To: Stamp design team
Subject: Kick-off, self-inking date stamp for busy counters

Post rooms, goods-in desks and public offices mark papers with a large block of text and today's date. Their light stamps wear out, and re-inking by hand slows the queue. We want a robust self-inking date stamp, worked with one hand. We plan for 60,000 a year.

**What it must fit**
- Text plates are engraved to order by local shops: rubber 85 x 55 mm, 2.4 mm thick with its adhesive film.

**What it must do**
- Print day, month and year inside the text. The date may take no more than 30 x 13 mm out of the plate.
- Date characters at least 3.5 mm high, set by finger without tools, with years for at least ten years.
- Date and text equally dark.
- Let the user see the spot to be marked, and show a full-size sample of the imprint on the stamp.
- Let the user renew the ink without tools and without touching it.

**Loads and life**
- People lean on these stamps: allow for 100 N on the handle.
- Before the print touches paper, the hand should need no more than 25 N.
- 200 prints a day for five years, or 250,000 prints.
- Indoor use, with water-based ink and damp hands about.

**Size and mass**
- At rest no more than 145 mm wide, 80 mm deep and 210 mm high, to stand in the usual counter racks.
- No more than 350 g.

**Cost**
- Factory cost of no more than €7.00, assembled, without tooling.

Processes and suppliers are open. Please come back with a layout, the reasons for it, and an honest list of what still needs testing.

The designer's answer:

**What the numbers ask for**

Two loads matter. A leaning hand puts 100 N through the handle into the plate, and this must arrive evenly. The return mechanism must lift the plate back to the ink, yet cost the hand less than 25 N. For 250,000 prints, steel is worth its cost where wear and load are greatest. The cost aim and the 350 g limit ask for plastic wherever it will do.

**Where the ink goes**

A pad that slides aside needs its own depth twice: 2 x 56 = 112 mm, against 80 allowed. Sideways it needs about 173 mm, against 145. So the pad stays above, face down, and the die turns over between pad and paper. The pad covers the die at rest, and the open base leaves the target in view through an 87 x 57.4 mm opening.

The turning die sweeps a circle of about 64 mm. The pad's face is 68.7 mm above the paper, which leaves little to spare. The axle rests at 60 mm, with the printing face 9 mm from it, so the stroke is 51 mm to the paper and 51.8 mm to the stop. The die rests 0.3 mm into the pad.

This also sets the height. The roof with its window reaches 84.6 mm; add the stroke and 3.2 mm of clearance, and the handle's lowest point in the middle is at 139.6 mm. Arch and knob bring the total to 189 mm.

**Turning 180 degrees and landing flat**

A pin in a radial slot of the die turns it as the axle goes past. To hold the die level at both ends, the pin must lie on the axle's line, but there the axle would hit it. A fixed pin would have to stand at least 5 mm aside, for the 3.5 mm radius of the die's axle tube and 1.5 mm of pin. With the pin 24.5 mm away at rest, the die would then tilt by atan(5/24.5), over 11 degrees.

So each pin rides on a rocking cam. The axle runs in a bent channel in the cam and swings it about 13 degrees out and back, which moves the pin some 7 mm aside. The channel is straight at both ends, so the die leaves the pad and meets the paper square. The cams are 1.5 mm steel and hang inside the walls of a 1 mm steel frame, whose straight slots guide the axle.

**Getting 100 N to the whole plate**

Plastic legs could hold the axle directly. At 50 N on a 3 mm journal and a 1.5 mm wall, the bearing stress is 50/(3 x 1.5) = 11 MPa. That is close to the 15 MPa or so that ABS bears repeatedly, before any knock. A steel yoke of 1.5 mm takes this load instead, and the ABS handle sits over it. The yoke's legs run 0.3 mm outside the frame's walls, so that an off-centre push can't rack the handle far.

The 4 mm axle bears on the die holder only out to 24 mm from the middle, so the force enters near the quarter points of the plate and not at its ends. That bends the axle: 50 N x 23.6 mm / 6.3 mm³ = 187 MPa. It is therefore hardened bolt steel.

**Two thin springs in the columns**

One spring under the knob would have to stand on the roof, where the sample imprint belongs. Two springs go into columns beside the frame. Each is 6 mm across, of 0.6 mm wire with 80 coils: 80,000 x 0.13/(8 x 157 x 80) = 0.103 N/mm. Compressed 44 mm at rest and 96 mm at the stop, the pair gives 9 N and 20 N. At the stop they are 75 mm long, against about 49 solid. Such slender springs would buckle, so a 79 mm steel pin guides each from below and ribs in the handle's leg guide it above.

**A date in a small window**

Twelve months ask for twelve characters. A rigid type wheel with twelve 4.95 mm pitches is 19 mm across. At the back of the text plate it is already 12.6 mm wide before any clearance, and it has no larger rim for a finger. Rubber bands over a narrow bridge need a window of only 26.9 x 11.5 mm. Four bands (two day digits, month, year) carry 4 mm type pads and run on acetal wheels with toothed finger flanges. A bump behind each pad settles in a groove of the bridge and lines up the character.

The date unit hangs from two screws, each against an O-ring, and can be levelled with the text by 0.3 mm either way.

**Clean fingers at a pad change**

The felt pad is bonded in a closed tray with a grip at the rear. Two red buttons lock the handle 5 mm down, which leaves 4.7 mm between die and pad, and the tray slides out. A ridge stops it from going in back to front. The buttons also lock the handle at 47.5 mm, with the die turned down.

**Making 60,000 a year**

- Frame, yoke and cams are stamped from DC01 sheet in progressive dies. Nickel plating guards them from ink and damp hands, for less than stainless sheet would cost.
- Housing, base, handle, die holder, tray, cover and cap are moulded in ABS, with walls mostly between 1.2 and 2.8 mm and 0.6 degrees of draft on most long faces. A zinc housing would add about 50 g in the roof alone, which is all the mass we have to spare.
- Buttons, wheels and band carrier are acetal. The window is clear polycarbonate.
- Axle, pins, guides and wheel shaft are cold-formed from wire; the springs are coiled.
- The bands are compression moulded. Text plate, pad and index card are cut with steel rules.
- Only the M2.5 handle screw, its wave washer, the two tapping screws and the O-rings are bought.

**Building it from the inside out**

Bands and wheels go on the carrier, then the shaft and the cover. This unit is screwed to the die holder, and the text plate is stuck on. The cams, with their pins riveted in, hang in the frame; the die drops over the pins and the axle goes through. Base and housing snap on. A tooth in each housing cheek enters a notch in the steel wall, so that the housing can't rock. The yoke is pushed down until its flared legs close on the axle. Guides, springs, handle, washer, screw and cap follow, then buttons, loaded tray, card and window.

**Check against the brief**

- Text plate 85 x 55 x 2.4 mm: met, inside a 0.5 mm rim.
- Date area: met, 26.9 x 11.5 mm of the 30 x 13 mm allowed.
- Characters and years: not met yet. There is room for them, on pads 4 mm high and for twelve years, but the pads in the model are still blank. The shapes of the characters have to be worked out, with strokes that print cleanly when four figures share an 8 mm band, and the buyer has to name the months' language and the first year. Legibility and setting by finger are to be tested.
- Equal darkness: adjustable, to be tested.
- View of the spot: met at rest, through an 87 x 57.4 mm opening round the 85 x 55 mm imprint. Sample imprint: met, an 88 x 56 mm card under the window.
- Ink change: no tools needed; clean fingers to be tested.
- 100 N: to be tested. The yoke's crown is the weak spot, at an estimated 140 to 170 MPa against a typical yield of 200 to 230. For design, EN 10130 lets us count on only 140 for DC01, so the yoke needs a grade with a higher guaranteed yield, or thicker sheet. Friction at the axle's journals helps to keep its legs from spreading, so they stay dry.
- 25 N: the springs take 20 N; whether friction stays within the other 5 N is to be tested.
- 250,000 prints: to be tested. If the handle is let go, the turning pins knock against the ribs beside them. Ribs of 2.2 mm would see an estimated 23 MPa, more than the 15 MPa or so that ABS bears repeatedly. They are therefore 3 mm thick. Under the same force, bending stress falls with the square of the thickness, to 23 x (2.2/3)² = 12 MPa. But stiffer ribs give less and so take a harder knock: if they had to absorb all its energy alone, they would still see 23 x √(2.2/3) = 20 MPa. They may yet crack in long use. To stay at 15 MPa on that last sum they would need 2.2 x (23/15)² = 5.2 mm, so if they crack in tests, they must be thickened, or the die holder moulded in a tougher plastic. These ribs, and wear everywhere, are to be tested.
- Ink and damp hands: not met yet. The other steel parts we make are nickel-plated, but all four springs are bare spring steel and must be coiled from zinc-coated wire instead. The bought screws and washer have no finish named yet, and must be ordered in stainless steel.
- Size: met, 129 x 71 x 189 mm over buttons, feet and knob, against 145 x 80 x 210 mm.
- Mass: an estimated 300 g or so against 350 g; to be confirmed by weighing a sample with its pad inked.
- €7.00: not costed. Parts and assembly time must be priced before tools are ordered. Plain plated sheet, ABS covers and few bought parts serve it.

Other trade-offs I accept:
- The die passes pad and frame by only about 1 mm, so the full turn must be proved on first samples.
- The knob can move fore and aft by an estimated 3 mm, mostly running play.
- The roof may creep by up to about 1 mm under the springs; 1.2 mm of spare slot lets the die follow the pad.
- The bands have no cloth, and their webs keep some of their moulded angles.
- The two day bands have no divider, and the wheel shaft's depth is set by its press tool.
- The 3 mm ribs stand on 2 mm walls and will leave sink marks on the back of the die holder, away from the text, and the housing's sprue under the window must be trimmed.

design.py (build123d, millimetres) builds the pieces and their assembly, and ends with product, the parts list, where each made piece names the folder of its shop programs. Its other words: bodies: what moves as one, the first standing still; joins: how the copies of a body hold; joints: a tree, each at 0 in the pose drawn; after: joints that move first; holds_by: the pair that keeps a setting, or hand, or load; stops: copies that meet at the end of a range; followers: pushed along until they touch; springs: their two ends; order: each copy with the way it comes from, and how far; show: about six seconds of the product at work; set: formed after fitting; comes_out: pulls right out; pushed: stays until it is moved on; in_place: wound, tied or threaded where it sits; limbs: a latch, tab or flap that bends as part of its piece; yearly: how many are made in a year; spec: the ratings, loads, sizes and flows of such a product. Part 1 of 2:

FILE: design.py
"""Heavy-duty self-inking date stamp with an 85 x 55 mm die."""
from functools import cache
from math import cos, radians, sin, sqrt, tan

from build123d import *


DRAFT, PLAY = 0.6, 0.2
SIDES = (1, -1)
STUB = 0.6  # room for the stub that a mould's gate leaves
# Stroke: the die's face lies FACE from the axle, on the pad at rest and just past the base when pressed home
TEXT_W, TEXT_D, TEXT_T = 85, 55, 2.4  # standard 85 x 55 text plate: 2.3 stamp rubber on 0.1 adhesive film
DATE_D, SOFT_R = 11.5, 2  # the window lets the type swing round the bridge
AXLE_Z, FACE, PAST, INKING = 60, 9, 0.8, 0.3
RISE = 1.2  # spare slot above the axle
STROKE = AXLE_Z - FACE + PAST
AXLE_D, JOURNAL_D = 4, 3
BEARING_X = 24  # the axle bears on the die holder only this far out, so that the whole plate prints evenly
# Steel frame
SHEET, BEND_R, WALL_X, RAIL_Y, RAIL_W = 1, 0.8, 45.5, 34.2, 92.6
WALL_HALF, WAIST = 30, 12
HEAD_HALF, HEAD_Z, WALL_TOP = 27, 63.5, 73.6
RAIL_END, RAIL_CROWN = 4, {-1: 8.5, 1: 11}  # front, rear
RELIEF, SIGHT_W, SIGHT_D = 1.2, TEXT_W + 2, TEXT_D + 2.4
CATCH_Y, CATCH_Z, CATCH_W, CATCH_H = 12.6, 9, 2.6, 3
TOOTH_Y, TOOTH_W, TOOTH_H = -22.5, 1.6, 4.5  # a tooth in each cheek stands in a notch of the steel wall, so that the housing can't rock on the frame
# Rocking cams (y, z): the axle runs in a bent channel and swings each cam out and back; the die turns over the cam's pin as the axle passes it
CAM_T, CAM_PLAY, CAM_HALF, CAM_FLARE, CAM_FOOT = 1.5, 0.1, 8.5, 15, 3.4
CAM_X = WALL_X - CAM_PLAY - CAM_T
PIVOT, TURN_PIN, CAM_TOP = (7.9, 66), (0, 35.5), 69.5
BEND, BEND_Z, BEND_RADII, BEND_PLAY = 9, (51.5, 34.5, 19), (15, 12, 15), 0.25
PIN_D, PIN_L, PIN_PLAY, TAIL_D, SINK = 3, 2.5, 0.15, 2, 0.5
TURN_PLAY, LEVEL_R = 0.4, 21  # the pin runs easily in the die holder while it turns, and closely from LEVEL_R out, on pad and paper
# Base
FOOT_X, FOOT_OUT, FOOT_Y, FOOT_H, FOOT_WALL = 46.6, 56.7, 35.6, 27, 1.8
RAIL_T, RAIL_CAP, RAIL_Z = 1.8, 1.5, 2
SILL_X, SILL_W, SILL_T, SEAT_D, SEAT_Z, GUIDE_D, GUIDE_L, LATCH_Z = 53.5, 3.6, 3.5, 8, 5, 4.2, 79, 5.5
# Housing
COLUMN_X, COLUMN_R, COLUMN_H = 50.9, 10.6, 80
COLUMN_IN, BORE_R, NECK_Z, NECK_PLAY = 47.5, 9.45, 75, 0.3
CHEEK_X, CHEEK_OUT, CHEEK_Y, CHEEK_Z = 45.4, 53, 33.8, 62.5
CROWN, ROOF_R, ROOF_T, ROOF_FRONT, ROOF_REAR, APRON = 84.6, 202, 1.6, -31, 32.4, 14.8
PANE_T, PANE_FRONT, PANE_REAR, CARD_T, CARD_W, CARD_D = 1.2, -33.2, 31.2, 0.3, 88, 56
ROOF_TOP = CROWN - PANE_T
CARD_Z = ROOF_TOP - CARD_T - 0.05
BEAD_X, BEAD_Z, CLIP_X, CLIP_Y, CLIP_W, CLIP_Z, TAB_X, TAB_T = 40.5, 67, 15, 30.6, 6, 77.6, 27, 1.1
# Lock
BUTTON_Z, BUTTON_W, BUTTON_H, BUTTON_X, COLLAR_X = 68, 9.5, 7.6, 64.7, 63
POCKET_X, NOSE_X, BARB_X, PUSH = 60.7, 59.5, 60, 1.3
NOSE_Y, NOSE_T, NOSE_H, BARB, HOOK = 2, 0.8, 3, 0.45, 0.6
RETURN_D, RETURN_WIRE, RETURN_COILS, RETURN_FREE, RETURN_L = 3.3, 0.3, 2.5, 5, 3.1  # the button's spring
LOCKS = (5, 47.5)  # depths of stroke: for a pad change, and with the die turned down
# Pad
PAD_W, PAD_D, PAD_T, TRAY_T, TRAY_W, TRAY_D, TRAY_WALL = 86.6, 56, 5, 1.5, 92.8, 59, 3.7
TRAY_BODY = 2 * (WALL_X - 0.25)
GRIP_W, LEAF_Y, LEAF_W, LEAF_L, PIP, LUG_Y = 30, 30.5, 3, 14, 0.9, 32
KEY_X = 21  # the tray's ridge, which meets a rib of the roof if the tray is back to front
RIB_X = (-34, -KEY_X, -8, 8, 34)
TRAY_Z = AXLE_Z + FACE - INKING + PAD_T
# Handle
LEG_X, LEG_HALF, CHANNEL = 49.85, 8.5, 6.5
LEG_Z, BOW_WALL, CAGE_X, CAGE_T = 57, 2.8, 52, 2.5
SHOULDER_X, SHOULDER_Z, SHOULDER_R, ARCH_TOP, ARCH_R, SPAN_Z, SPAN_CROWN = 46.4, 131.7, 13, 151, 130, 132.6, 139.6
LEG_OUT = SHOULDER_X + SHOULDER_R
SHIELD = [(0, 141.5), (6.4, 150), (10.4, 158.5), (13.9, 171), (13.4, 179), (10, 184), (0, 185.8)]
KNOB_HALF, BULGE, DOME, SHIELD_T, SEAM_Z, SEAM_TILT = 11.3, 2.2, 3.4, 1.2, 175.5, 16
NECK_W, NECK_R, NECK_TOP = 23, 5, 164
FLOOR_Z, FLOOR_T, WASHER_T, PRONG_X, PRONG_W, WEB_Z, PAD_RIB_X = 151.1, 2.2, 0.5, 6, 5, 162, 46.5
# Yoke and springs
YOKE_X, YOKE_T, STRIP_W = 48.3, 1.5, 16.4
YOKE_W, YOKE_R, YOKE_Z, YOKE_FLAT, YOKE_SLOPE, YOKE_TIP_R, COLLAR_H = 11, 1.5, 141.3, 12, 11, 1, 1.1
STRIP_Z = (NECK_Z, SPAN_Z - 0.3)
# Each leg is cranked in to run beside the steel wall, so that the handle can't rack, and flared to ride over the axle's end
TONGUE_X, CRANK_Z, KNEE_Z, FLARE = WALL_X + SHEET + 0.3, (73, 67), 55, 2
THREAD_D = 2.5  # the handle screw
YOKE_SET = 0.3  # degrees that each leg is bent further than it sits, to close it on the axle
SPRING_D, SPRING_WIRE, SPRING_COILS, SPRING_FREE, SPRING_TOP = 6, 0.6, 80, 171, 132
# Die holder and date unit, about the axle
PLATEN_W, PLATEN_D, PLATEN_T, DOME_X, DOME_R, SKIRT = 87.5, 57, 2, 55.5, 36.1, (1.4, -5)
RIM_H = 0.5  # locates the text plate
SLOT_WALL = 3  # the ribs beside each turning pin bear the knocks that spin the die and stop it
PLATEN_TOP = FACE - TEXT_T
PLATEN_Z = PLATEN_TOP - PLATEN_T
POST_X, POST_T, POST_D, POST_END = 15, 3.8, 6.8, -19
RIB_Y, LUG_Z, LUG_T, SCREW_X, SCREW_Y = (9.6, 18), -3.7, 2, 16.6, 7.6
# The two holding screws level the date with the text, against an O-ring each
RING_CORD, RING_H, LEVEL = 2, 1.6, 0.3
WHEEL_Z, DRUM_R, FLANGE_R, FLANGE_T, TEETH = -12.4, 4.4, 9.5, 1.2, 40
SHAFT_D, SHAFT_L, KNURL_L = 3, 36, 3
HUB_R, GATE_R, RECESS_R = 2.3, 3.2, 4  # the wheels bear on each other at their hubs, clear of the gates' stubs
DRUMS, WHEEL_GAP = {"day": 3.1, "month": 7.4, "year": 8.2}, 0.1
BRIDGE_D, BRIDGE_H, BAND_T, TYPE_T, TYPE_H, TYPES = 4.5, 4.4, 0.5, 1.5, 4, 12
BRIDGE_Z = FACE - BAND_T - TYPE_T
PITCH = (BRIDGE_Z + BAND_T / 2 - WHEEL_Z) / sqrt(4**2 - 0.5**2)  # one type on the bridge, four down each side, three round the drum
BUMP_R, BUMP_H, GROOVE_R, FLUTES = 0.8, 0.5, 2, 6
COVER_R, COVER_T, LEDGE_D, EAR_X = 8.5, 1.2, 11, 13.6
GUARD_R, GUARD_LIFT, FORK_W = 7.25, 0.25, 7  # the cover lies closer to the type than a bump is high, so that no band can jump a flute
DAY, MONTH, YEAR = (FLANGE_T + drum + WHEEL_GAP for drum in DRUMS.values())
STACK = 2 * DAY + MONTH + YEAR - WHEEL_GAP
# Each wheel: the x of its flange's outer face, and the way its drum points
WHEELS = [(-STACK / 2, 1), *((-STACK / 2 + x - WHEEL_GAP, -1) for x in (2 * DAY, 2 * DAY + MONTH, 2 * DAY + MONTH + YEAR))]

UP, DOWN = (Align.CENTER, Align.MIN), (Align.CENTER, Align.MAX)
CUT, COMMON = Mode.SUBTRACT, Mode.INTERSECT


def block(x0, x1, y0, y1, z0, z1):
    """A box between two corners."""
    return Solid.make_box(abs(x1 - x0), abs(y1 - y0), abs(z1 - z0), Plane((min(x0, x1), min(y0, y1), min(z0, z1))))


def outline(*points):
    """A closed face through points; a point in a list is the middle of an arc."""
    with BuildSketch() as face:
        with BuildLine():
            ring = [*points, points[0]]
            for k, point in enumerate(points):
                if isinstance(point, list):
                    ThreePointArc(ring[k - 1], tuple(point), ring[k + 1])
                elif not isinstance(ring[k + 1], list):
                    Line(point, ring[k + 1])
        make_face()
    return face.sketch


def prism(face, plane, depth, taper=0, both=False):
    """A face laid on a plane and extruded."""
    with BuildPart() as part:
        with BuildSketch(plane):
            add(face)
        extrude(amount=depth, taper=taper, both=both)
    return part.part


def pair(shape, plane=Plane.YZ):
    """A feature and its mirror image."""
    return [shape, shape.mirror(plane)]


def four(shape):
    return [each for side in pair(shape) for each in pair(side, Plane.XZ)]


def swell(apex, plan_r, z0, z1, x0, x1, z_apex):
    """The doubly curved outside of a cheek or foot, about a far upright axis."""
    with BuildPart() as part:
        with BuildSketch(Plane.XZ):
            add(outline((30, z0), (x0, z0), [apex, z_apex], (x1, z1), (30, z1)))
        revolve(axis=Axis((apex - plan_r, 0, 0), (0, 0, 1)), revolution_arc=60)
    return part.part.rotate(Axis((apex - plan_r, 0, 0), (0, 0, 1)), -30)


def arched(face, half):
    """A section (y, z) carried along the curve of the roof, to x = +-half."""
    axis = Axis((0, 0, CROWN - ROOF_R), (0, 1, 0))
    with BuildPart() as part:
        with BuildSketch(Plane.YZ):
            add(face)
        revolve(axis=axis, revolution_arc=40)
    return part.part.rotate(axis, -20) & block(-half, half, -60, 60, -60, 120)


def vault(crown):
    """All that lies under a curve that runs parallel to the roof."""
    return Solid.make_cylinder(ROOF_R - CROWN + crown, 120, Plane((0, -60, CROWN - ROOF_R), (0, 0, -1), (0, 1, 0)))


def d_section(r, inner=44):
    """A column's section: round outside, with flanks that open 2 degrees toward the middle."""
    x, y = COLUMN_X + r * sin(radians(2)), r * cos(radians(2))
    mouth = y + (x - inner) * tan(radians(2))
    return outline((inner, -mouth), (x, -y), [COLUMN_X + r, 0], (x, y), (inner, mouth))


def grown(height):
    return height * tan(radians(DRAFT))


# ---------------------------------------------------------------- fixed group
def wall_outline():
    """A side wall of the frame (y, z), from the end of its bend upward."""
    root = SHEET + BEND_R
    with BuildSketch() as wall:
        add(outline((0, root), (WALL_HALF, root), (WALL_HALF, 12.5), [22, 21], (WAIST, FOOT_H - 1.5), (WAIST, HEAD_Z),
                    (HEAD_HALF, HEAD_Z), (HEAD_HALF, WALL_TOP), (0, WALL_TOP)))
        fillet([v for v in wall.vertices() if v.X > 1 and v.Y > 5], 1.5)
        mirror(about=Plane.YZ)
        with Locations((TOOTH_Y, WALL_TOP)):  # notch for the housing's tooth, with a round mouth to lead it in
            SlotCenterToCenter(2 * TOOTH_H, TOOTH_W + PLAY, rotation=90, mode=CUT)
        fillet(wall.vertices().group_by(Axis.Y)[-1].filter_by(lambda v: abs(v.X - TOOTH_Y) < TOOTH_W), 1.5)
    return wall.sketch


def wall_holes():
    with BuildSketch() as holes:
        with Locations((0, AXLE_Z + (RISE - STROKE) / 2)):
            SlotCenterToCenter(STROKE + RISE - PLAY, AXLE_D + PLAY, rotation=90)
        with Locations(PIVOT):
            Circle((PIN_D + PIN_PLAY) / 2)
        with Locations(*((s * CATCH_Y, CATCH_Z - CATCH_H / 2) for s in SIDES)):
            RectangleRounded(CATCH_W, CATCH_H, 0.5)
    return holes.sketch


def rail_outline(side, low, lift=0, half=RAIL_W / 2):
    """The arch of the front (-1) or rear (1) rail (x, z)."""
    return outline((-half, low), (half, low), (half, RAIL_END + lift), [0, RAIL_CROWN[side] + lift], (-half, RAIL_END + lift))


def floor_outline():
    """The flat ring that lies on the paper, as far as its four bends."""
    with BuildSketch() as ring:
        Rectangle(RAIL_W, 2 * (RAIL_Y - BEND_R))
        with GridLocations(2 * (WALL_X - BEND_R + 5), 0, 2, 1):
            Rectangle(10, 2 * WALL_HALF, mode=CUT)
        with GridLocations(2 * (WALL_X - BEND_R + 3.8), 2 * WALL_HALF + RELIEF, 2, 2):
            SlotOverall(10, RELIEF, mode=CUT)
    return ring.sketch


def make_frame():
    def bend(start):
        with BuildSketch() as quarter:
            with Locations((start, SHEET + BEND_R)):
                Circle(SHEET + BEND_R)
                Circle(BEND_R, mode=CUT)
                Rectangle(5, 5, align=(Align.MIN, Align.MAX), mode=COMMON)
        return quarter.sketch

    with BuildPart() as frame:
        with BuildSketch():
            add(floor_outline())
            RectangleRounded(SIGHT_W, SIGHT_D, SOFT_R, mode=CUT)
        extrude(amount=SHEET)
        add(pair(prism(bend(WALL_X - BEND_R), Plane.XZ, WALL_HALF, both=True)))
        add(pair(prism(wall_outline() - wall_holes(), Plane.YZ.offset(WALL_X), SHEET)))
        add(pair(prism(bend(RAIL_Y - BEND_R), Plane.YZ, RAIL_W / 2, both=True), Plane.XZ))
        for s in SIDES:
            add(prism(rail_outline(s, SHEET + BEND_R), Plane.XZ.offset(-s * RAIL_Y), -s * SHEET))
    return frame.part


def foot_outline(inset=0):
    """A foot seen from the side (y, z)."""
    return outline((5, -inset), (FOOT_Y - inset, -inset), [28.2 - 0.7 * inset, 17.8 - 0.7 * inset], (5, FOOT_H + 0.6 - inset))


def column_gap():
    """The way down between two feet for a column."""
    return prism(d_section(COLUMN_R + grown(COLUMN_H) + 0.1 + grown(30), 40), Plane.XY.offset(30), -33, DRAFT)


@cache
def foot_room():
    """The hollow of a foot, open below and toward the steel wall."""
    with BuildPart() as room:
        add(prism(foot_outline(FOOT_WALL), Plane.YZ.offset(44), 14))
        add(swell(FOOT_OUT - FOOT_WALL - 0.1, 116, -3, 30, FOOT_OUT - FOOT_WALL, FOOT_OUT - FOOT_WALL - 8.2, 0), mode=COMMON)
        add(prism(d_section(COLUMN_R + grown(COLUMN_H) + FOOT_WALL, 40), Plane.XY.offset(-3), 33, -DRAFT), mode=CUT)
        add(prism(outline((40, WALL_HALF - 0.2), (FOOT_X + 1, WALL_HALF - 0.2), (FOOT_X + 1, 40), (40, 40)), Plane.XY.offset(-3), 33, -DRAFT), mode=CUT)
    return room.part


def guide_holes():
    """Widest below, where a spring guide's knurl bites."""
    with BuildPart() as holes:
        with BuildSketch(Plane.XY.offset(SEAT_Z)), GridLocations(2 * SILL_X, 0, 2, 1):
            Circle((GUIDE_D - 0.02) / 2)
        extrude(amount=-SEAT_Z, taper=-DRAFT)
    return holes.part


def make_base():
    rail_in, rail_out = RAIL_Y - 0.1 - RAIL_T, FOOT_Y - 0.3
    with BuildPart() as foot:
        add(prism(foot_outline(), Plane.YZ.offset(FOOT_X), 12))
        add(swell(FOOT_OUT - 0.1, 116, -3, 30, FOOT_OUT, FOOT_OUT - 8, 0), mode=COMMON)
        fillet(foot.faces().filter_by(GeomType.CYLINDER)[0].edges().sort_by(Axis.X)[-1], 1)
        add(prism(outline((40, -1), (FOOT_X, -1), (FOOT_X, 0), (FOOT_X + grown(30), 30), (40, 30)), Plane.XZ, -40), mode=CUT)
        add([column_gap(), foot_room()], mode=CUT)
        add(block(44, SILL_X - SILL_W / 2 - 0.4, 0, 15, -1, LATCH_Z), mode=CUT)  # the column's barb catches under this edge
        barb = outline((47.5, CATCH_Z - 2.7), (FOOT_X + 0.1, CATCH_Z - 2.7), (WALL_X + 0.4, CATCH_Z - 0.7), (WALL_X + 0.4, CATCH_Z - 0.1), (47.5, CATCH_Z - 0.1))
        add(prism(barb, Plane.XZ.offset(-CATCH_Y), 0.7, both=True))  # holds the steel frame
    with BuildPart() as base:
        add(four(foot.part))
        for s in SIDES:
            with BuildPart(mode=Mode.ADD):
                section = outline((s * rail_in, RAIL_Z), (s * rail_out, RAIL_Z), (s * rail_out, 14), (s * (rail_in + grown(12)), 14))
                add(prism(section, Plane.YZ, FOOT_X + 0.5, both=True))
                add(prism(rail_outline(s, 0, RAIL_CAP, FOOT_X + 1), Plane.XZ, 40, both=True), mode=COMMON)
                groove = outline((s * (RAIL_Y - 0.1 - grown(14)), 0), (s * 40, 0), (s * 40, 14), (s * (RAIL_Y - 0.1), 14))
                add(prism(groove, Plane.YZ, 50, both=True) & prism(rail_outline(s, 0, 0, FOOT_X - 0.1), Plane.XZ, 40, both=True), mode=CUT)
        with BuildSketch(), GridLocations(2 * SILL_X, 0, 2, 1):  # sills
            Rectangle(SILL_W, 25)
        extrude(amount=SILL_T, taper=1)
        with BuildSketch():  # seats of the springs, flat on the side where the yoke comes down
            with GridLocations(2 * SILL_X, 0, 2, 1):
                Circle(SEAT_D / 2)
            Rectangle(2 * SILL_X - SPRING_D - 2 * PLAY, SEAT_D, mode=CUT)
        extrude(amount=SEAT_Z, taper=1)
        add(guide_holes(), mode=CUT)
    return base.part


@cache
def roof_room():
    """The room under the roof: open below, and at the back for the pad tray."""
    spread = grown(NECK_Z + 2)
    with BuildPart() as room:
        with BuildSketch(Plane.XY.offset(-2)), Locations((0, -TRAY_D / 2 - 0.05 - spread)):
            Rectangle(2 * (COLUMN_IN + spread), 80, align=UP)
        extrude(amount=CROWN + 2, taper=DRAFT)
        add(four(prism(outline((46, 13), (49.8, 13), (48.6, 25), (46, 25)), Plane.XY.offset(CHEEK_Z - 2), 20, DRAFT)))  # cheeks cored out
        with BuildPart(mode=Mode.PRIVATE) as rib:  # keeps a steel wall from leaning out
            for z, gap, thick in ((CHEEK_Z, 1.3, 1), (CHEEK_Z + 2.5, 0.3, 1.05), (CROWN, 0.1, 1.45)):
                with BuildSketch(Plane.XY.offset(z)), Locations((WALL_X + SHEET + gap, 19)):
                    Rectangle(5, thick, align=(Align.MIN, Align.CENTER))
            loft(ruled=True)
        add(four(rib.part), mode=CUT)
        with BuildPart(mode=Mode.PRIVATE) as tooth:  # stands in the notch of a steel wall, clear of the pad tray
            with BuildSketch(Plane.XY.offset(WALL_TOP - TOOTH_H)), Locations((WALL_X + 0.1, TOOTH_Y)):
                Rectangle(5, TOOTH_W, align=(Align.MIN, Align.CENTER))
            extrude(amount=10, taper=-DRAFT)
        add(pair(tooth.part), mode=CUT)
        add(vault(CARD_Z - ROOF_T), mode=COMMON)
        add(prism(outline((-60, CLIP_Y + 0.1), (60, CLIP_Y + 0.1), (60, 50), (-60, 50)), Plane.XY.offset(CLIP_Z), 10), mode=CUT)
        with BuildSketch(Plane.XY.offset(TRAY_Z + TRAY_T + 0.1)), Locations(*((x, CLIP_Y + 1) for x in RIB_X)):  # ribs that back the tray
            Rectangle(1, 66, align=DOWN)
        extrude(amount=8, taper=-1, mode=CUT)
    return room.part


@cache
def column_bore():
    """A column's inside: wide for the button's barbs, with a neck at the top that guides the leg."""
    spread, pad_z = grown(BUTTON_Z + 2), BUTTON_Z - BUTTON_H / 2 - 1
    with BuildPart() as bore:
        add(prism(d_section(BORE_R + grown(NECK_Z + 2), 43), Plane.XY.offset(-2), NECK_Z + 2, DRAFT))
        with BuildSketch(Plane.XY.offset(-2)), Locations((BARB_X - 5, 0)):  # a square face for the barbs
            Rectangle(2 * (5 + spread), 2 * (NOSE_Y + NOSE_T + BARB + 0.1 + spread))
        extrude(amount=NECK_Z + 2, taper=DRAFT)
        with BuildSketch(Plane.XY.offset(pad_z)), Locations((LEG_OUT + NECK_PLAY + grown(NECK_Z - pad_z) + 1, 0)):  # backs the button's spring
            Rectangle(2, 2 * (NOSE_Y + NOSE_T - 0.1))
        extrude(amount=NECK_Z - pad_z, taper=-DRAFT, mode=CUT)
        with BuildSketch(Plane.XY.offset(NECK_Z)):
            add(d_section(LEG_HALF + NECK_PLAY, YOKE_X - NECK_PLAY))
            with Locations((YOKE_X, 0)):  # lets the yoke's cranked end in
                Rectangle(2 * (YOKE_X - TONGUE_X + PLAY), YOKE_W + 2 * NECK_PLAY)
        extrude(amount=COLUMN_H - NECK_Z, taper=1)
        add(block(SILL_X - SILL_W / 2 - PLAY, SILL_X + SILL_W / 2 + PLAY, -13, 13, -2, SILL_T))
    return bore.part

def make_housing():
    with BuildPart() as cheek:
        with BuildSketch(Plane.YZ.offset(CHEEK_X)):
            with Locations((0, CHEEK_Z)):
                RectangleRounded(2 * CHEEK_Y, COLUMN_H - CHEEK_Z, 4, align=UP)
        extrude(amount=8, taper=2)
        add(swell(CHEEK_OUT, 285, CHEEK_Z - 1, COLUMN_H + 1, CHEEK_OUT - 2.2, CHEEK_OUT - 2.6, 71), mode=COMMON)
        fillet(cheek.faces().sort_by(Axis.X)[-1].edges(), 0.8)
    with BuildPart() as side:
        add(prism(d_section(COLUMN_R + grown(COLUMN_H)), Plane.XY, COLUMN_H, DRAFT))
        chamfer(side.edges().group_by(Axis.Z)[-1].filter_by(lambda e: e.center().X > COLUMN_IN), 0.4)
        add(cheek.part)
        add(prism(outline((40, -1), (CHEEK_X - grown(CHEEK_Z + 1), -1), (CHEEK_X + grown(20), CHEEK_Z + 20), (40, CHEEK_Z + 20)), Plane.XZ, 40, both=True), mode=CUT)
        for x, rim in ((57, 3.2), (60.6, 1.9), (COLLAR_X, 0.9)):  # collar of the lock button
            with BuildSketch(Plane.YZ.offset(x)), Locations((0, BUTTON_Z)):
                SlotOverall(BUTTON_W + 2 * rim, BUTTON_H + 2 * rim)
        loft()
        y = COLUMN_R + grown(COLUMN_H - LATCH_Z)
        barb = outline((y - 1, LATCH_Z - 3), (y, LATCH_Z - 3), (y + 0.8, LATCH_Z - 0.7), (y + 0.8, LATCH_Z - 0.05), (y - 1, LATCH_Z - 0.05))
        add(pair(prism(barb, Plane.YZ.offset(COLUMN_IN), 3.4), Plane.XZ))  # latches in the base
        add(column_bore(), mode=CUT)
        with BuildSketch(Plane.YZ.offset(POCKET_X)), Locations((0, BUTTON_Z)):
            SlotOverall(BUTTON_W + PLAY, BUTTON_H + PLAY)
            Rectangle(2, BUTTON_H / 2 + STUB, align=DOWN)  # the button's gate stub runs in this groove
        extrude(amount=COLLAR_X - POCKET_X, mode=CUT)
        with BuildSketch(Plane.YZ.offset(POCKET_X)), Locations((0, BUTTON_Z)):  # centres the button's spring
            Circle(RETURN_D / 2 - RETURN_WIRE - PLAY)
        extrude(amount=0.6)
        add(pair(block(NOSE_X - 1, POCKET_X, NOSE_Y - BARB + 0.05, NOSE_Y + NOSE_T + 0.08, BUTTON_Z - NOSE_H / 2 - 0.1, BUTTON_Z + NOSE_H / 2 + 0.1), Plane.XZ), mode=CUT)
    with BuildSketch() as section:
        add(outline((ROOF_FRONT - grown(13), CROWN - APRON + 0.3), (ROOF_REAR + grown(13), CROWN - APRON + 0.3), (ROOF_REAR, ROOF_TOP), (ROOF_FRONT, ROOF_TOP)))
        fillet(section.vertices().group_by(Axis.Y)[-1], 1.5)
    with BuildPart() as housing:
        add(arched(section.sketch, CHEEK_X + 0.5))
        add(block(-CARD_W / 2 - PLAY, CARD_W / 2 + PLAY, -CARD_D / 2 - PLAY, CARD_D / 2 + PLAY, NECK_Z, CROWN) - vault(CARD_Z), mode=CUT)  # recess for the card
        add(pair(side.part))
        add(roof_room(), mode=CUT)
        bead = outline((-30.5, BEAD_Z), (-31.8, BEAD_Z), (-31.8, BEAD_Z + 0.6), (-31, BEAD_Z + 1.8), (-30.5, BEAD_Z + 1.8))
        add(pair(prism(bead, Plane.YZ.offset(BEAD_X), CHEEK_X + 0.5 - BEAD_X)))  # the window clips over these
        add(pair(block(CLIP_X - CLIP_W / 2 - PLAY, CLIP_X + CLIP_W / 2 + PLAY, CLIP_Y - 1.7, CLIP_Y + 0.1, CLIP_Z + 1, CROWN)), mode=CUT)
        add(pair(block(TAB_X - CLIP_W / 2 - PLAY, TAB_X + CLIP_W / 2 + PLAY, CLIP_Y - TAB_T - 0.05, CLIP_Y + 0.1, CLIP_Z + 1, CROWN)), mode=CUT)
        x = GRIP_W / 2 + LEAF_L
        add(pair(block(x - 3.5, x + 0.5, LUG_Y, LUG_Y + 1.4, TRAY_Z + TRAY_T + 0.1, CLIP_Z + 2)))  # the tray's pips click in behind these
    return housing.part


def make_window():
    half = CHEEK_X - 0.15
    with BuildSketch() as section:
        add(outline((PANE_FRONT, CROWN - APRON), (PANE_FRONT + PANE_T, CROWN - APRON), (PANE_FRONT + PANE_T + 0.2, CROWN - PANE_T),
                    (PANE_REAR, CROWN - PANE_T), (PANE_REAR, CROWN), (PANE_FRONT + 0.2, CROWN)))
        corner = section.vertices().filter_by(lambda v: v.X < 0 and v.Y > CLIP_Z).sort_by(Axis.X)
        fillet(corner[0], 3)
        fillet(corner[1], 3 - PANE_T)
        fillet(section.vertices().sort_by(Axis.X)[0], 0.8)
    with BuildPart() as window:
        add(arched(section.sketch, half))
        y = PANE_FRONT + PANE_T - 0.3
        hook = outline((y, BEAD_Z - 1.3), (-31.8, BEAD_Z - 1.3), (-31.3, BEAD_Z - 0.6), (-31.3, BEAD_Z - 0.05), (-31.95, BEAD_Z - 0.05),
                       (-31.95, BEAD_Z + 2), (-31.3, BEAD_Z + 2), (-31.15, CROWN), (y + 0.2, CROWN))
        add(pair(prism(hook, Plane.YZ.offset(BEAD_X), half - BEAD_X) & vault(CROWN - 1)))
        y = CLIP_Y
        add(pair(block(CLIP_X - CLIP_W / 2, CLIP_X + CLIP_W / 2, y, y + 1, CLIP_Z, CROWN)), mode=CUT)
        clip = outline((y - 1, CLIP_Z - 1.8), (y - 0.1, CLIP_Z - 1.8), (y + 0.55, CLIP_Z - 0.5), (y + 0.55, CLIP_Z - 0.05), (y + 0.07, CLIP_Z - 0.05),
                       (y, CROWN - 1), (y - 1.15, CROWN - 1))
        add(pair(prism(clip, Plane.YZ.offset(CLIP_X), CLIP_W / 2, both=True)))
        tab = block(TAB_X - CLIP_W / 2, TAB_X + CLIP_W / 2, y - TAB_T, y, CLIP_Z, CROWN) & vault(CROWN - 1) - vault(CARD_Z - ROOF_T)
        add(pair(tab))  # stiff tabs keep the window from sliding off its hooks
    return window.part


def make_card():
    return arched(outline((-CARD_D / 2, CARD_Z), (CARD_D / 2, CARD_Z), (CARD_D / 2, CARD_Z + CARD_T), (-CARD_D / 2, CARD_Z + CARD_T)), CARD_W / 2)


def make_button():
    """Along +x, about the product's upright axis. Its two noses snap through the floor of the collar, and hook into the leg when pushed."""
    y, low = NOSE_Y + NOSE_T, -NOSE_H / 2
    with BuildPart() as nose:
        with BuildSketch(Plane.XY.offset(low)):
            add(outline((COLLAR_X, NOSE_Y), (NOSE_X, NOSE_Y), (NOSE_X, y + 0.1), (BARB_X - 0.15, y + BARB), (BARB_X, y + BARB), (BARB_X, y), (COLLAR_X, y)))
        extrude(amount=NOSE_H)
        x = NOSE_X + PLAY
        add(prism(outline((x, low), (x + HOOK, low + HOOK), (x + 2 * HOOK, low + HOOK), (x + 3 * HOOK, low)), Plane.XZ, -BUTTON_W), mode=CUT)
    with BuildPart() as button:
        with BuildSketch(Plane.YZ.offset(POCKET_X + PUSH)):
            SlotOverall(BUTTON_W, BUTTON_H)
        extrude(amount=BUTTON_X - POCKET_X)
        with Locations(Location((BUTTON_X - 14, 0, 0), (0, 0, 180))):
            Sphere(14, mode=COMMON)
        add(block(POCKET_X, COLLAR_X, -BUTTON_W, BUTTON_W, low - 0.8, 0.8 - low), mode=CUT)  # frees the noses to bend
        with BuildSketch(Plane.YZ.offset(POCKET_X)):
            Circle((RETURN_D + PLAY) / 2)
        extrude(amount=RETURN_L, mode=CUT)
        add(pair(nose.part, Plane.XZ))
    return button.part


def make_tray():
    """A closed pan; z = 0 is the face that the pad is bonded to."""
    with BuildPart() as tray:
        with BuildSketch():
            RectangleRounded(TRAY_BODY, TRAY_D, 1.5)
            with Locations((0, TRAY_D / 2)):  # flanges that ride on the steel walls, and end short of the housing's teeth
                RectangleRounded(TRAY_W, TRAY_D / 2 - TOOTH_Y - TOOTH_W, 1.5, align=DOWN)
            with Locations((0, TRAY_D / 2)):
                RectangleRounded(GRIP_W, 11, 1.5)  # grip
            with Locations((0, LEAF_Y)):  # a leaf to each side of the grip, outside the ink
                Rectangle(GRIP_W + 2 * LEAF_L, LEAF_W, align=UP)
        extrude(amount=TRAY_T)
        with BuildSketch():
            RectangleRounded(TRAY_BODY, TRAY_D - 0.1, 2)
            with Locations((0, TRAY_D / 2 + 4.5)):
                SlotOverall(22, 1.6)
        extrude(amount=-TRAY_WALL, taper=1)
        with BuildSketch():
            RectangleRounded(PAD_W + PLAY, PAD_D + PLAY, 1)
        extrude(amount=-TRAY_WALL, taper=-1, mode=CUT)
        pip = outline((LEAF_Y, TRAY_T), (LEAF_Y + 0.7, TRAY_T + PIP), (LEAF_Y + 0.85, TRAY_T + PIP), (LEAF_Y + 0.85 + PIP, TRAY_T))
        add(pair(prism(pip, Plane.YZ.offset(GRIP_W / 2 + LEAF_L), -3)))  # their rear slopes draw the tray home
        add(block(KEY_X - 0.8, KEY_X + 0.8, -TRAY_D / 2, TRAY_D / 2, TRAY_T, 2 * TRAY_T))
    return tray.part


def make_pad():
    with BuildPart() as pad:
        with BuildSketch():
            RectangleRounded(PAD_W, PAD_D, SOFT_R)
        extrude(amount=PAD_T)
    return pad.part


# ---------------------------------------------------------------- turning gear
def cam_outline():
    y, z = PIVOT
    with BuildSketch() as plate:
        add(outline((0, CAM_FOOT), (CAM_FLARE, CAM_FOOT + 2), [CAM_HALF + 2, 12], (CAM_HALF, 20), (CAM_HALF, z - 8), (y + 3.6, z - 4), (y + 3.6, CAM_TOP), (2, CAM_TOP),
                    (-6, z - 1), (-6, BEND_Z[0] + 3), (-BEND - 5, BEND_Z[1] + 4), (-BEND - 5, BEND_Z[1] - 4), (-CAM_HALF, 20), [-CAM_HALF - 2, 13], (-CAM_FLARE, CAM_FOOT + 3.5)))
        fillet(plate.vertices(), 2)
    return plate.sketch


def cam_channel():
    """Straight and close at both ends, where it holds the die level; easier in the bend, so that the two cams can't fight."""
    top, middle, low = BEND_Z
    with BuildSketch() as way:
        for out in (BEND_PLAY, -BEND_PLAY):
            with BuildLine():
                FilletPolyline((0, AXLE_Z + RISE), (0, top + 2 * out), (-BEND - out, middle), (0, low - 2 * out), (0, AXLE_Z - STROKE - PLAY), radius=BEND_RADII)
                offset(amount=(AXLE_D + PLAY) / 2)
            make_face()
    return way.sketch


def cam(side):
    """Flat, for the right (1) or left (-1) wall. Each hole is countersunk behind its pin."""
    with BuildPart() as part:
        with BuildSketch():
            add(cam_outline())
            add(cam_channel(), mode=CUT)
        extrude(amount=CAM_T)
        for at, up in ((PIVOT, -side), (TURN_PIN, side)):
            with Locations(Plane((*at, CAM_T * (up > 0)), z_dir=(0, 0, up))):
                CounterSinkHole(TAIL_D / 2, TAIL_D / 2 + SINK, CAM_T, 90)
    return part.part


def make_right_cam(): return cam(1)
def make_left_cam(): return cam(-1)


def turned(profile):
    with BuildPart() as part:
        with BuildSketch(Plane.XZ):
            add(outline(*profile))
        revolve()
    return part.part


def axle_profile():
    """(r, z) from end to end: a journal for each leg of the yoke, with a cone for its flare."""
    r, shoulder, end = JOURNAL_D / 2, TONGUE_X - 0.1, TONGUE_X + YOKE_T + 0.1
    half = [(AXLE_D / 2, shoulder - 0.2), (r, shoulder), (r, end), (r - 0.5, end + 0.5), (0, end + 0.5)]
    return [(r, -z) for r, z in half[::-1]] + half


def rod_profile(d, length):
    """A chamfered rod; a knurl on its lower end holds it."""
    return [(0, 0), (d / 2 - 0.3, 0), (d / 2, 0.3), (d / 2, length - 0.3), (d / 2 - 0.3, length), (0, length)]


def pin_profile(staked=True):
    """A cam's pivot or turning pin, standing on z = 0; its tail is riveted flush."""
    r = TAIL_D / 2
    spare = SINK**2 * (r + SINK / 3) / r**2  # the length of tail that fills the countersink
    tail = [(0, -CAM_T), (r + SINK, -CAM_T), (r, SINK - CAM_T)] if staked else [(0, -CAM_T - spare), (r, -CAM_T - spare)]
    return [*tail, (r, 0), (PIN_D / 2, 0), (PIN_D / 2, PIN_L - 0.2), (PIN_D / 2 - 0.2, PIN_L), (0, PIN_L)]


def make_axle(): return turned(axle_profile())
def make_wheel_shaft(): return turned(rod_profile(SHAFT_D, SHAFT_L))
def make_spring_guide(): return turned(rod_profile(GUIDE_D, GUIDE_L))
def make_cam_pin(staked=True): return turned(pin_profile(staked))


@cache
def dome_room():
    """The hollow in one end of the die holder, round the axle's tube and the two ribs between which the cam's pin runs."""
    end, wide, tube = Plane.YZ.offset(PLATEN_W / 2), PLATEN_D / 2 - PLATEN_T - 0.3, AXLE_D / 2 + 1.5
    close, easy = (PIN_D + PIN_PLAY) / 2, (PIN_D + TURN_PLAY) / 2
    root = -tube - 0.3
    flank = [(close, -35), (close, -LEVEL_R), (easy, 2 - LEVEL_R), (easy, root - easy)]
    slot = prism(outline(*flank, [0, root], *((-y, z) for y, z in flank[::-1])), end, -25, DRAFT)  # ends round, so that no crack starts there
    with BuildPart() as room:
        add(prism(outline((-wide, -35), (wide, -35), (wide, PLATEN_Z), (-wide, PLATEN_Z)), end, -25, DRAFT))
        with BuildSketch(end):
            Circle(tube)
            Rectangle(1.2, 40, align=UP)
            Rectangle(2 * (easy + SLOT_WALL), 40, align=DOWN)
        extrude(amount=-25, taper=-DRAFT, mode=CUT)
        add(slot)
        with Locations(Location((DOME_X, 0, PLATEN_Z), (0, -90, 0))):
            Sphere(DOME_R - PLATEN_T, mode=COMMON)
        add(slot & block(PLATEN_W / 2 - PIN_L - 0.5, DOME_X, -5, 5, -DOME_R, 0))  # open at the rim, to drop over the pin
        with BuildSketch(end):
            Circle((AXLE_D + PLAY) / 2)
        extrude(amount=POST_X + POST_T - PLATEN_W / 2)
        with BuildSketch(Plane.YZ.offset(BEARING_X)):  # flares, to let the axle bow
            Circle((AXLE_D + PLAY) / 2)
        extrude(amount=PLATEN_W / 2 - BEARING_X, taper=-1)
    return room.part


def make_holder():
    half = PLATEN_W / 2
    with BuildPart() as holder:
        with Locations((0, 0, PLATEN_Z)):
            Box(PLATEN_W, PLATEN_D + 1, PLATEN_T, align=(Align.CENTER, Align.CENTER, Align.MIN))
        skirt = outline((-half, PLATEN_Z), (-half, SKIRT[1]), [0, SKIRT[0]], (half, SKIRT[1]), (half, PLATEN_Z))
        inner = PLATEN_D / 2 - PLATEN_T
        wall = prism(outline((inner - 0.3, PLATEN_Z), (inner - 0.1, -6), (30, -6), (30, PLATEN_Z)), Plane.YZ, half, both=True)
        add(pair(wall & prism(skirt, Plane.XZ, -31), Plane.XZ))
        with Locations(*((s * DOME_X, 0, PLATEN_Z) for s in SIDES)):
            Sphere(DOME_R, arc_size2=0, align=(Align.CENTER, Align.CENTER, Align.MAX))
        with BuildSketch(Plane.XY.offset(PLATEN_Z)), Locations(*((0, s * y) for y in RIB_Y for s in SIDES)):
            Rectangle(56, 1.2)
        extrude(amount=SKIRT[0] - PLATEN_Z, taper=1)
        y = PLATEN_D / 2 - grown(40)
        add(prism(outline((-y, PLATEN_TOP - 40), (y, PLATEN_TOP - 40), (PLATEN_D / 2, PLATEN_TOP), (-PLATEN_D / 2, PLATEN_TOP)), Plane.YZ, half, both=True), mode=COMMON)
        add(pair(dome_room()), mode=CUT)
        with BuildSketch(Plane.XY.offset(PLATEN_TOP)):
            Rectangle(PLATEN_W, PLATEN_D)
            RectangleRounded(TEXT_W + PLAY, TEXT_D + PLAY, SOFT_R, mode=CUT)
        extrude(amount=RIM_H)
        with BuildSketch(Plane.XY.offset(PLATEN_Z)):  # window for the date
            RectangleRounded(STACK + 0.6, DATE_D, 1)
        extrude(amount=PLATEN_T, mode=CUT)
        with BuildSketch(Plane.XY.offset(PLATEN_Z)), Locations(*((s * SCREW_X, s * SCREW_Y) for s in SIDES)):
            Circle(2.8)
        extrude(amount=LUG_Z + RING_H - PLATEN_Z, taper=1)
        with BuildSketch(Plane.XY.offset(LUG_Z)), Locations(*((s * SCREW_X, s * SCREW_Y) for s in SIDES)):
            Circle(1.7 / 2)
        extrude(amount=PLATEN_Z - LUG_Z, mode=CUT)
    return holder.part


def make_text_plate():
    """Blank, with a window for the date; its text is engraved to order."""
    with BuildPart() as plate:
        with BuildSketch():
            RectangleRounded(TEXT_W, TEXT_D, SOFT_R)
            RectangleRounded(STACK, DATE_D, SOFT_R / 2, mode=CUT)
        extrude(amount=TEXT_T)
    return plate.part


def post_openings():
    """The recess in a post of the band carrier, and its slot for the axle and hole for the wheel shaft."""
    with BuildPart() as openings:
        with BuildSketch(Plane.YZ.offset(POST_X - 0.1)):
            SlotCenterToCenter(2 * LEVEL, AXLE_D + PLAY, rotation=90)
            with Locations((0, WHEEL_Z)):
                Circle((SHAFT_D - 0.02) / 2)
        extrude(amount=POST_T + 2)
        with BuildSketch(Plane.YZ.offset(POST_X + POST_T - 1.2)), Locations((0, WHEEL_Z + 1)):
            SlotOverall(13, 4, rotation=90)
        extrude(amount=3.2)
    return openings.part


def make_carrier():
    with BuildPart() as post:
        for z in (POST_END, LUG_Z, PLATEN_Z - LEVEL):
            with BuildSketch(Plane.XY.offset(z)), Locations((POST_X + POST_T / 2, 0)):
                Rectangle(POST_T - 2 * grown(abs(z - LUG_Z)), POST_D - 2 * grown(abs(z - LUG_Z)))
        loft(ruled=True)
        with BuildSketch(Plane.XY.offset(LUG_Z)):
            add(outline((POST_X + 0.3, 2), (POST_X + POST_T - 0.3, 2), (SCREW_X + 2.4, SCREW_Y), (SCREW_X - 1.3, SCREW_Y)))
            with Locations((SCREW_X, SCREW_Y)):
                Circle(2.5)
                Circle(1.2, mode=CUT)
        extrude(amount=-LUG_T)
    with BuildPart() as carrier:
        add([post.part, post.part.rotate(Axis.Z, 180)])
        with BuildSketch(Plane.YZ) as bridge:
            with Locations((0, BRIDGE_Z)):
                Trapezoid(BRIDGE_D + 0.1, BRIDGE_H, 89, align=DOWN)
            fillet(bridge.vertices().group_by(Axis.Y)[-1], 0.6)
            with Locations((0, BRIDGE_Z + GROOVE_R - BUMP_H)):  # a band's bump settles here and holds its type in line
                Circle(GROOVE_R, mode=CUT)
        extrude(amount=POST_X + 1, both=True)
        add(pair(block(STACK / 2, 20, -5, 5, PLATEN_Z - LEVEL, FACE)), mode=CUT)
        with BuildSketch(Plane.XY.offset(BRIDGE_Z - BRIDGE_H)):
            SlotOverall(STACK - 3, 1.6)
        extrude(amount=2.4, taper=1, mode=CUT)
        add(pair(post_openings()), mode=CUT)
    return carrier.part


def wheel(kind):
    """Along +z from the outer face of its knurled flange."""
    with BuildPart() as part:
        with BuildSketch():
            add(outline(*(tuple(Vector(FLANGE_R - 0.5 * (k % 2), 0).rotate(Axis.Z, k * 180 / TEETH))[:2] for k in range(2 * TEETH))))
        extrude(amount=FLANGE_T)
        with BuildSketch(Plane.XY.offset(FLANGE_T)):
            Circle(DRUM_R)
        extrude(amount=DRUMS[kind] - STUB, taper=DRAFT)
        with BuildSketch(Plane.XY.offset(FLANGE_T + DRUMS[kind])):  # the hub stands higher than the gate's stub beside it
            Circle(HUB_R)
        extrude(amount=-STUB)
        with BuildSketch(Plane.XY.offset(FLANGE_T)), PolarLocations(DRUM_R + 0.25, FLUTES):  # flutes that drive the band's bumps
            Circle(0.9)
        extrude(amount=DRUMS[kind], taper=-DRAFT, mode=CUT)
        Cylinder((SHAFT_D + PLAY) / 2, 30, mode=CUT)
        with BuildSketch():  # the next wheel's stub runs free in this ring
            Circle(RECESS_R)
            Circle(HUB_R, mode=CUT)
        extrude(amount=STUB - WHEEL_GAP, mode=CUT)
    return part.part


def band_loop():
    """The middle of a band's webs (y, z). It is smaller than the drum, and so lies taut."""
    right = [(PITCH / 2, WHEEL_Z - PITCH * sin(radians(60))), (PITCH, WHEEL_Z), (PITCH / 2, BRIDGE_Z + BAND_T / 2)]
    return outline(*right, *((-y, z) for y, z in right[::-1]))


def band(kind):
    """Along +z: twelve like, flat type pads with a bump behind each; the one at +y prints. Only the thin webs between them bend."""
    loop = band_loop()  # moulded as it lies, not as a round ring on cloth
    path = loop.wire()
    steps = [(k + 0.5) / TYPES for k in range(TYPES)]
    places = [Location(path @ at, Vector(1, 0).get_signed_angle(path % at, Vector(0, 0, 1))) for at in steps]
    with BuildPart() as part:
        with BuildSketch():
            offset(loop, BAND_T / 2)
            add(offset(loop, -BAND_T / 2, mode=Mode.PRIVATE), mode=CUT)
            with Locations(*places):
                Rectangle(TYPE_H, BAND_T / 2 + TYPE_T, align=DOWN)
                with Locations((0, BUMP_H + BAND_T / 2 - BUMP_R)):
                    Circle(BUMP_R)
        extrude(amount=DRUMS[kind] - PLAY)
    return part.part


def make_day_wheel(): return wheel("day")
def make_month_wheel(): return wheel("month")
def make_year_wheel(): return wheel("year")
def make_day_band(): return band("day")
def make_month_band(): return band("month")
def make_year_band(): return band("year")


def u_section(r, top):
    return outline((-r - grown(top - WHEEL_Z), top), (-r, WHEEL_Z), [0, WHEEL_Z - r], (r, WHEEL_Z), (r + grown(top - WHEEL_Z), top))

def make_cover():
    ledge = WHEEL_Z - FLANGE_R - 0.3
    flanges = [x + way * FLANGE_T / 2 for x, way in WHEELS]
    with BuildSketch() as section:
        add(u_section(COVER_R, PLATEN_Z - LEVEL))
        with Locations((0, ledge)):
            Rectangle(5, 3, align=UP)
        add(Pos(0, GUARD_LIFT) * u_section(GUARD_R, PLATEN_Z), mode=CUT)
    with BuildSketch() as fork:  # snaps on the wheel shaft
        with Locations((0, ledge)):
            Rectangle(FORK_W, WHEEL_Z + 2.4 - ledge, align=UP)
        with Locations((0, WHEEL_Z)):
            Circle(SHAFT_D / 2 + 0.03, mode=CUT)
            SlotOverall(17, SHAFT_D - 0.8, rotation=90, mode=CUT)
        add(outline((-1.1, WHEEL_Z + 1.3), (1.1, WHEEL_Z + 1.3), (1.8, WHEEL_Z + 2.4), (-1.8, WHEEL_Z + 2.4)), mode=CUT)
    with BuildPart() as cover:
        add(prism(section.sketch, Plane.YZ, flanges[-1], both=True))
        with BuildSketch(Plane.XZ), Locations(*((x, ledge) for x in flanges)):
            Rectangle(FLANGE_T + 0.5, 30, align=UP)
        extrude(amount=10, both=True, taper=-DRAFT, mode=CUT)
        with BuildSketch(Plane.XZ), Locations((0, ledge + 0.1)):
            Rectangle(2 * (EAR_X + COVER_T), COVER_T + 0.2, align=DOWN)
        extrude(amount=LEDGE_D / 2, both=True, taper=DRAFT)
        with GridLocations(0, LEDGE_D + 18, 1, 2), Locations((0, 0, ledge - COVER_T / 2)):  # finger notches
            Cylinder(10, 2 * COVER_T, mode=CUT)
        add(pair(prism(fork.sketch, Plane.YZ.offset(EAR_X), COVER_T)))
    return cover.part


# ---------------------------------------------------------------- handle group
@cache
def bow(inset, half, low, neck=False):
    """Legs, shoulders and arch as one slab with a rounded rim."""
    with BuildPart() as part:
        with BuildSketch(Plane.XZ) as side:
            with Locations((0, ARCH_TOP - ARCH_R)):
                Circle(ARCH_R - inset)
            with Locations((0, SHOULDER_Z)):
                Rectangle(2 * SHOULDER_X, 30, align=UP, mode=COMMON)
                with GridLocations(2 * SHOULDER_X, 0, 2, 1):
                    Circle(SHOULDER_R - inset)
                Rectangle(2 * (LEG_OUT - inset), SHOULDER_Z - low, align=DOWN)
            fillet(side.vertices().filter_by(lambda v: 35 < abs(v.X) < SHOULDER_X - 1), 5 + inset)
            if neck:  # blends the arch into the knob
                with Locations((0, NECK_TOP)):
                    Rectangle(NECK_W, 20, align=DOWN)
                fillet(side.vertices().filter_by(lambda v: SPAN_CROWN < v.Y < ARCH_TOP and abs(v.X) < NECK_W), NECK_R)
        extrude(amount=half, both=True)
        fillet(part.edges().filter_by(lambda e: abs(e.center().Y) > half - 0.01 and low + 1 < e.center().Z < NECK_TOP - 0.1), half - PLAY)
    return part.part


@cache
def channel():
    """The inside of legs and arch, open toward the middle."""
    with BuildPart() as part:
        add(bow(BOW_WALL, CHANNEL, 110))
        split(bisect_by=Plane.XY.offset(SHOULDER_Z))
        extrude(part.faces().sort_by(Axis.Z)[0], amount=SHOULDER_Z - LEG_Z, taper=-DRAFT)
        with BuildSketch(Plane.XY.offset(SPAN_CROWN)):
            Ellipse(7.6, CHANNEL - 0.1)
        extrude(amount=FLOOR_Z - FLOOR_T - SPAN_CROWN, taper=1)
    return part.part


@cache
def knob(inset=0):
    """A shield, swollen between its two flat faces."""
    with BuildPart() as part:
        (_, tip), (wide, waist), (_, top) = SHIELD[0], SHIELD[3], SHIELD[-1]
        for y, swollen in ((-1, 0), (-0.7, 0.65), (0, 1), (0.7, 0.65), (1, 0)):
            right = [(x * (1 + (BULGE * swollen - inset) / wide), z + (DOME * swollen - inset) * max(z - waist, 0) / (top - waist)) for x, z in SHIELD]
            with BuildSketch(Plane.XZ.offset(y * KNOB_HALF)):
                with BuildLine():
                    Spline((0.4, tip), *right[1:], *((-x, z) for x, z in right[-2:0:-1]), (-0.4, tip))
                    Line((-0.4, tip), (0.4, tip))
                make_face()
        loft()
    return part.part


def cap_zone(gap=0):
    """What lies above the sloping seam and behind the shield."""
    rise = tan(radians(SEAM_TILT))
    y = SHIELD_T - KNOB_HALF + gap
    return prism(outline((y + 0.2, SEAM_Z - rise * (y + 0.2)), (30, SEAM_Z - rise * 30), (30, 200), (y - 0.2, 200)), Plane.YZ, 30, both=True)


@cache
def knob_room():
    """The hollow of the knob, open at the top."""
    with BuildPart() as part:
        for z, x, middle, y in ((FLOOR_Z, 5.2, 9, 8.8), (160, 9, 10.6, 8.9), (169, 11.7, 13.2, 9), (181, 11.9, 13.4, 9.2)):
            with BuildSketch(Plane.XY.offset(z)):
                add(outline((-x, -y), (x, -y), [middle, 0], (x, y), (-x, y), [-middle, 0]))
        loft(ruled=True)
    return part.part


def yoke_line():
    """The middle of the yoke's strip (x, z), right half: crown, shoulder, crank, knee and flared tip."""
    top, leg, tongue = YOKE_Z + YOKE_T / 2, YOKE_X + YOKE_T / 2, TONGUE_X + YOKE_T / 2
    return [(YOKE_FLAT, top), (leg, top - (leg - YOKE_FLAT) * tan(radians(YOKE_SLOPE))), (leg, CRANK_Z[0]), (tongue, CRANK_Z[1]),
            (tongue, KNEE_Z), (tongue + FLARE, KNEE_Z - FLARE)]


def make_handle():
    with BuildPart() as handle:
        add(bow(0, LEG_HALF, LEG_Z, True))
        add(knob())
        add(prism(outline((-LEG_X, 50), (LEG_X, 50), (LEG_X, SPAN_Z), [0, SPAN_CROWN], (-LEG_X, SPAN_Z)), Plane.XZ, 20, both=True), mode=CUT)
        add(cap_zone(), mode=CUT)
        add(knob_room(), mode=CUT)
        add(channel(), mode=CUT)
        with BuildPart():  # screw boss, ribs that bear on the yoke, and a channel and a seat for each spring
            with Locations((0, 0, YOKE_Z + YOKE_T)):
                Cone(3.2, 3.35, FLOOR_Z - 1 - YOKE_Z - YOKE_T, align=(Align.CENTER, Align.CENTER, Align.MIN))
            slope = radians(YOKE_SLOPE)
            foot = [(x, YOKE_Z + YOKE_T - (x - YOKE_FLAT - YOKE_T / 2 * tan(slope / 2)) * tan(slope)) for x in (PAD_RIB_X - 0.7, PAD_RIB_X + 0.7)]
            add(pair(prism(outline(*foot, (PAD_RIB_X + 0.85, 145), (PAD_RIB_X - 0.85, 145)), Plane.XZ, 7, both=True)))
            height = SPRING_TOP - GUIDE_L + 3
            with BuildSketch(Plane.XY.offset(SPRING_TOP - height)), GridLocations(2 * CAGE_X, 0, 2, 1):
                Rectangle(CAGE_T - 2 * grown(height), 2 * LEG_HALF)
            extrude(amount=height + 10, taper=-DRAFT)
            with BuildSketch(Plane.XY.offset(SPRING_TOP)), GridLocations(2 * SILL_X, 0, 2, 1):
                RegularPolygon((SPRING_D + PLAY) / 2, 8, major_radius=False, rotation=22.5)
            extrude(amount=-height, taper=-DRAFT, mode=CUT)
            with BuildSketch(Plane.XY.offset(SPRING_TOP)), GridLocations(2 * SILL_X + 2, 0, 2, 1):
                Rectangle(SPRING_D, 1.2)
            extrude(amount=10, taper=-1)
            add([bow(0.8, LEG_HALF - 0.8, LEG_Z), block(-5, 5, -5, 5, SPAN_CROWN, FLOOR_Z)], mode=COMMON)
        with Locations((0, 0, FLOOR_Z)):
            Cylinder(THREAD_D / 2 + PLAY, 24, mode=CUT)
        add(pair(block(PRONG_X - 2.1, PRONG_X, -PRONG_W / 2 - PLAY, PRONG_W / 2 + PLAY, FLOOR_Z - FLOOR_T - 1, FLOOR_Z + 1)), mode=CUT)
        for depth in LOCKS:  # a hooked ledge holds the button in; pressed further, it lets go
            x, z = NOSE_X - PUSH + PLAY, BUTTON_Z - NOSE_H / 2 + depth
            top = z + NOSE_H + 2 * HOOK
            notch = outline((x - 0.3, z), (x, z), (x + HOOK, z + HOOK), (x + 2, z + HOOK), (x + 2, top + 1.5), (x - 0.3, top))
            add(pair(prism(notch, Plane.XZ, 6, -DRAFT, both=True)), mode=CUT)
    return handle.part


def cap_room():
    return knob(1.8) & prism(outline((-12, 160), (KNOB_HALF - 1.6, 160), (KNOB_HALF - 2, 195), (-12, 195)), Plane.YZ, 20, both=True)


def make_cap():
    ledge = FLOOR_Z - FLOOR_T
    with BuildPart() as cap:
        add(knob())
        add(cap_room(), mode=CUT)
        add(cap_zone(0.1), mode=COMMON)
        add(prism(outline((KNOB_HALF + 0.02, 170), (15, 170), (15, 190), (KNOB_HALF - grown(20), 190)), Plane.YZ, 20, both=True), mode=CUT)
        with BuildPart():  # two prongs that hook under the knob's floor and can be prised out, and four ribs that locate the cap
            with BuildSketch(Plane.XY.offset(ledge - 2.5)), GridLocations(2 * PRONG_X - 0.9, 0, 2, 1):
                Rectangle(1.8, PRONG_W - PLAY)
            extrude(amount=187.6 - ledge + 2.5, taper=-DRAFT)
            neck = outline((PRONG_X - 0.3, ledge - 3), (9, ledge - 3), (9, FLOOR_Z + 0.5), (PRONG_X - 0.05, FLOOR_Z + 0.5), (PRONG_X - 0.05, ledge - 0.05),
                           (PRONG_X + 0.45, ledge - 0.35), (PRONG_X + 0.45, ledge - 0.7))
            add(pair(prism(neck, Plane.XZ, 5, both=True)), mode=CUT)
            add(pair(prism(outline((11.8, 172), (13, 172), (13.1, 177), (14.6, 177), (14.6, 182), (11.6, 185)), Plane.XZ, 2, both=True)))
            for y0, y1, z0, z1 in ((6.5, 8.85, 170, 186.7), (8, 10.1, 173.3, 185.8)):
                with BuildSketch(Plane.XY.offset(z0)), Locations(*((s * 3.5, y0) for s in SIDES)):
                    Rectangle(1.2, y1 - y0, align=UP)
                extrude(amount=z1 - z0, taper=-DRAFT)
            with BuildSketch(Plane.XY.offset(WEB_Z)):  # a web stiffens the prongs
                Rectangle(2 * PRONG_X - 1, 0.9)
            extrude(amount=187.6 - WEB_Z, taper=-DRAFT)
    return cap.part
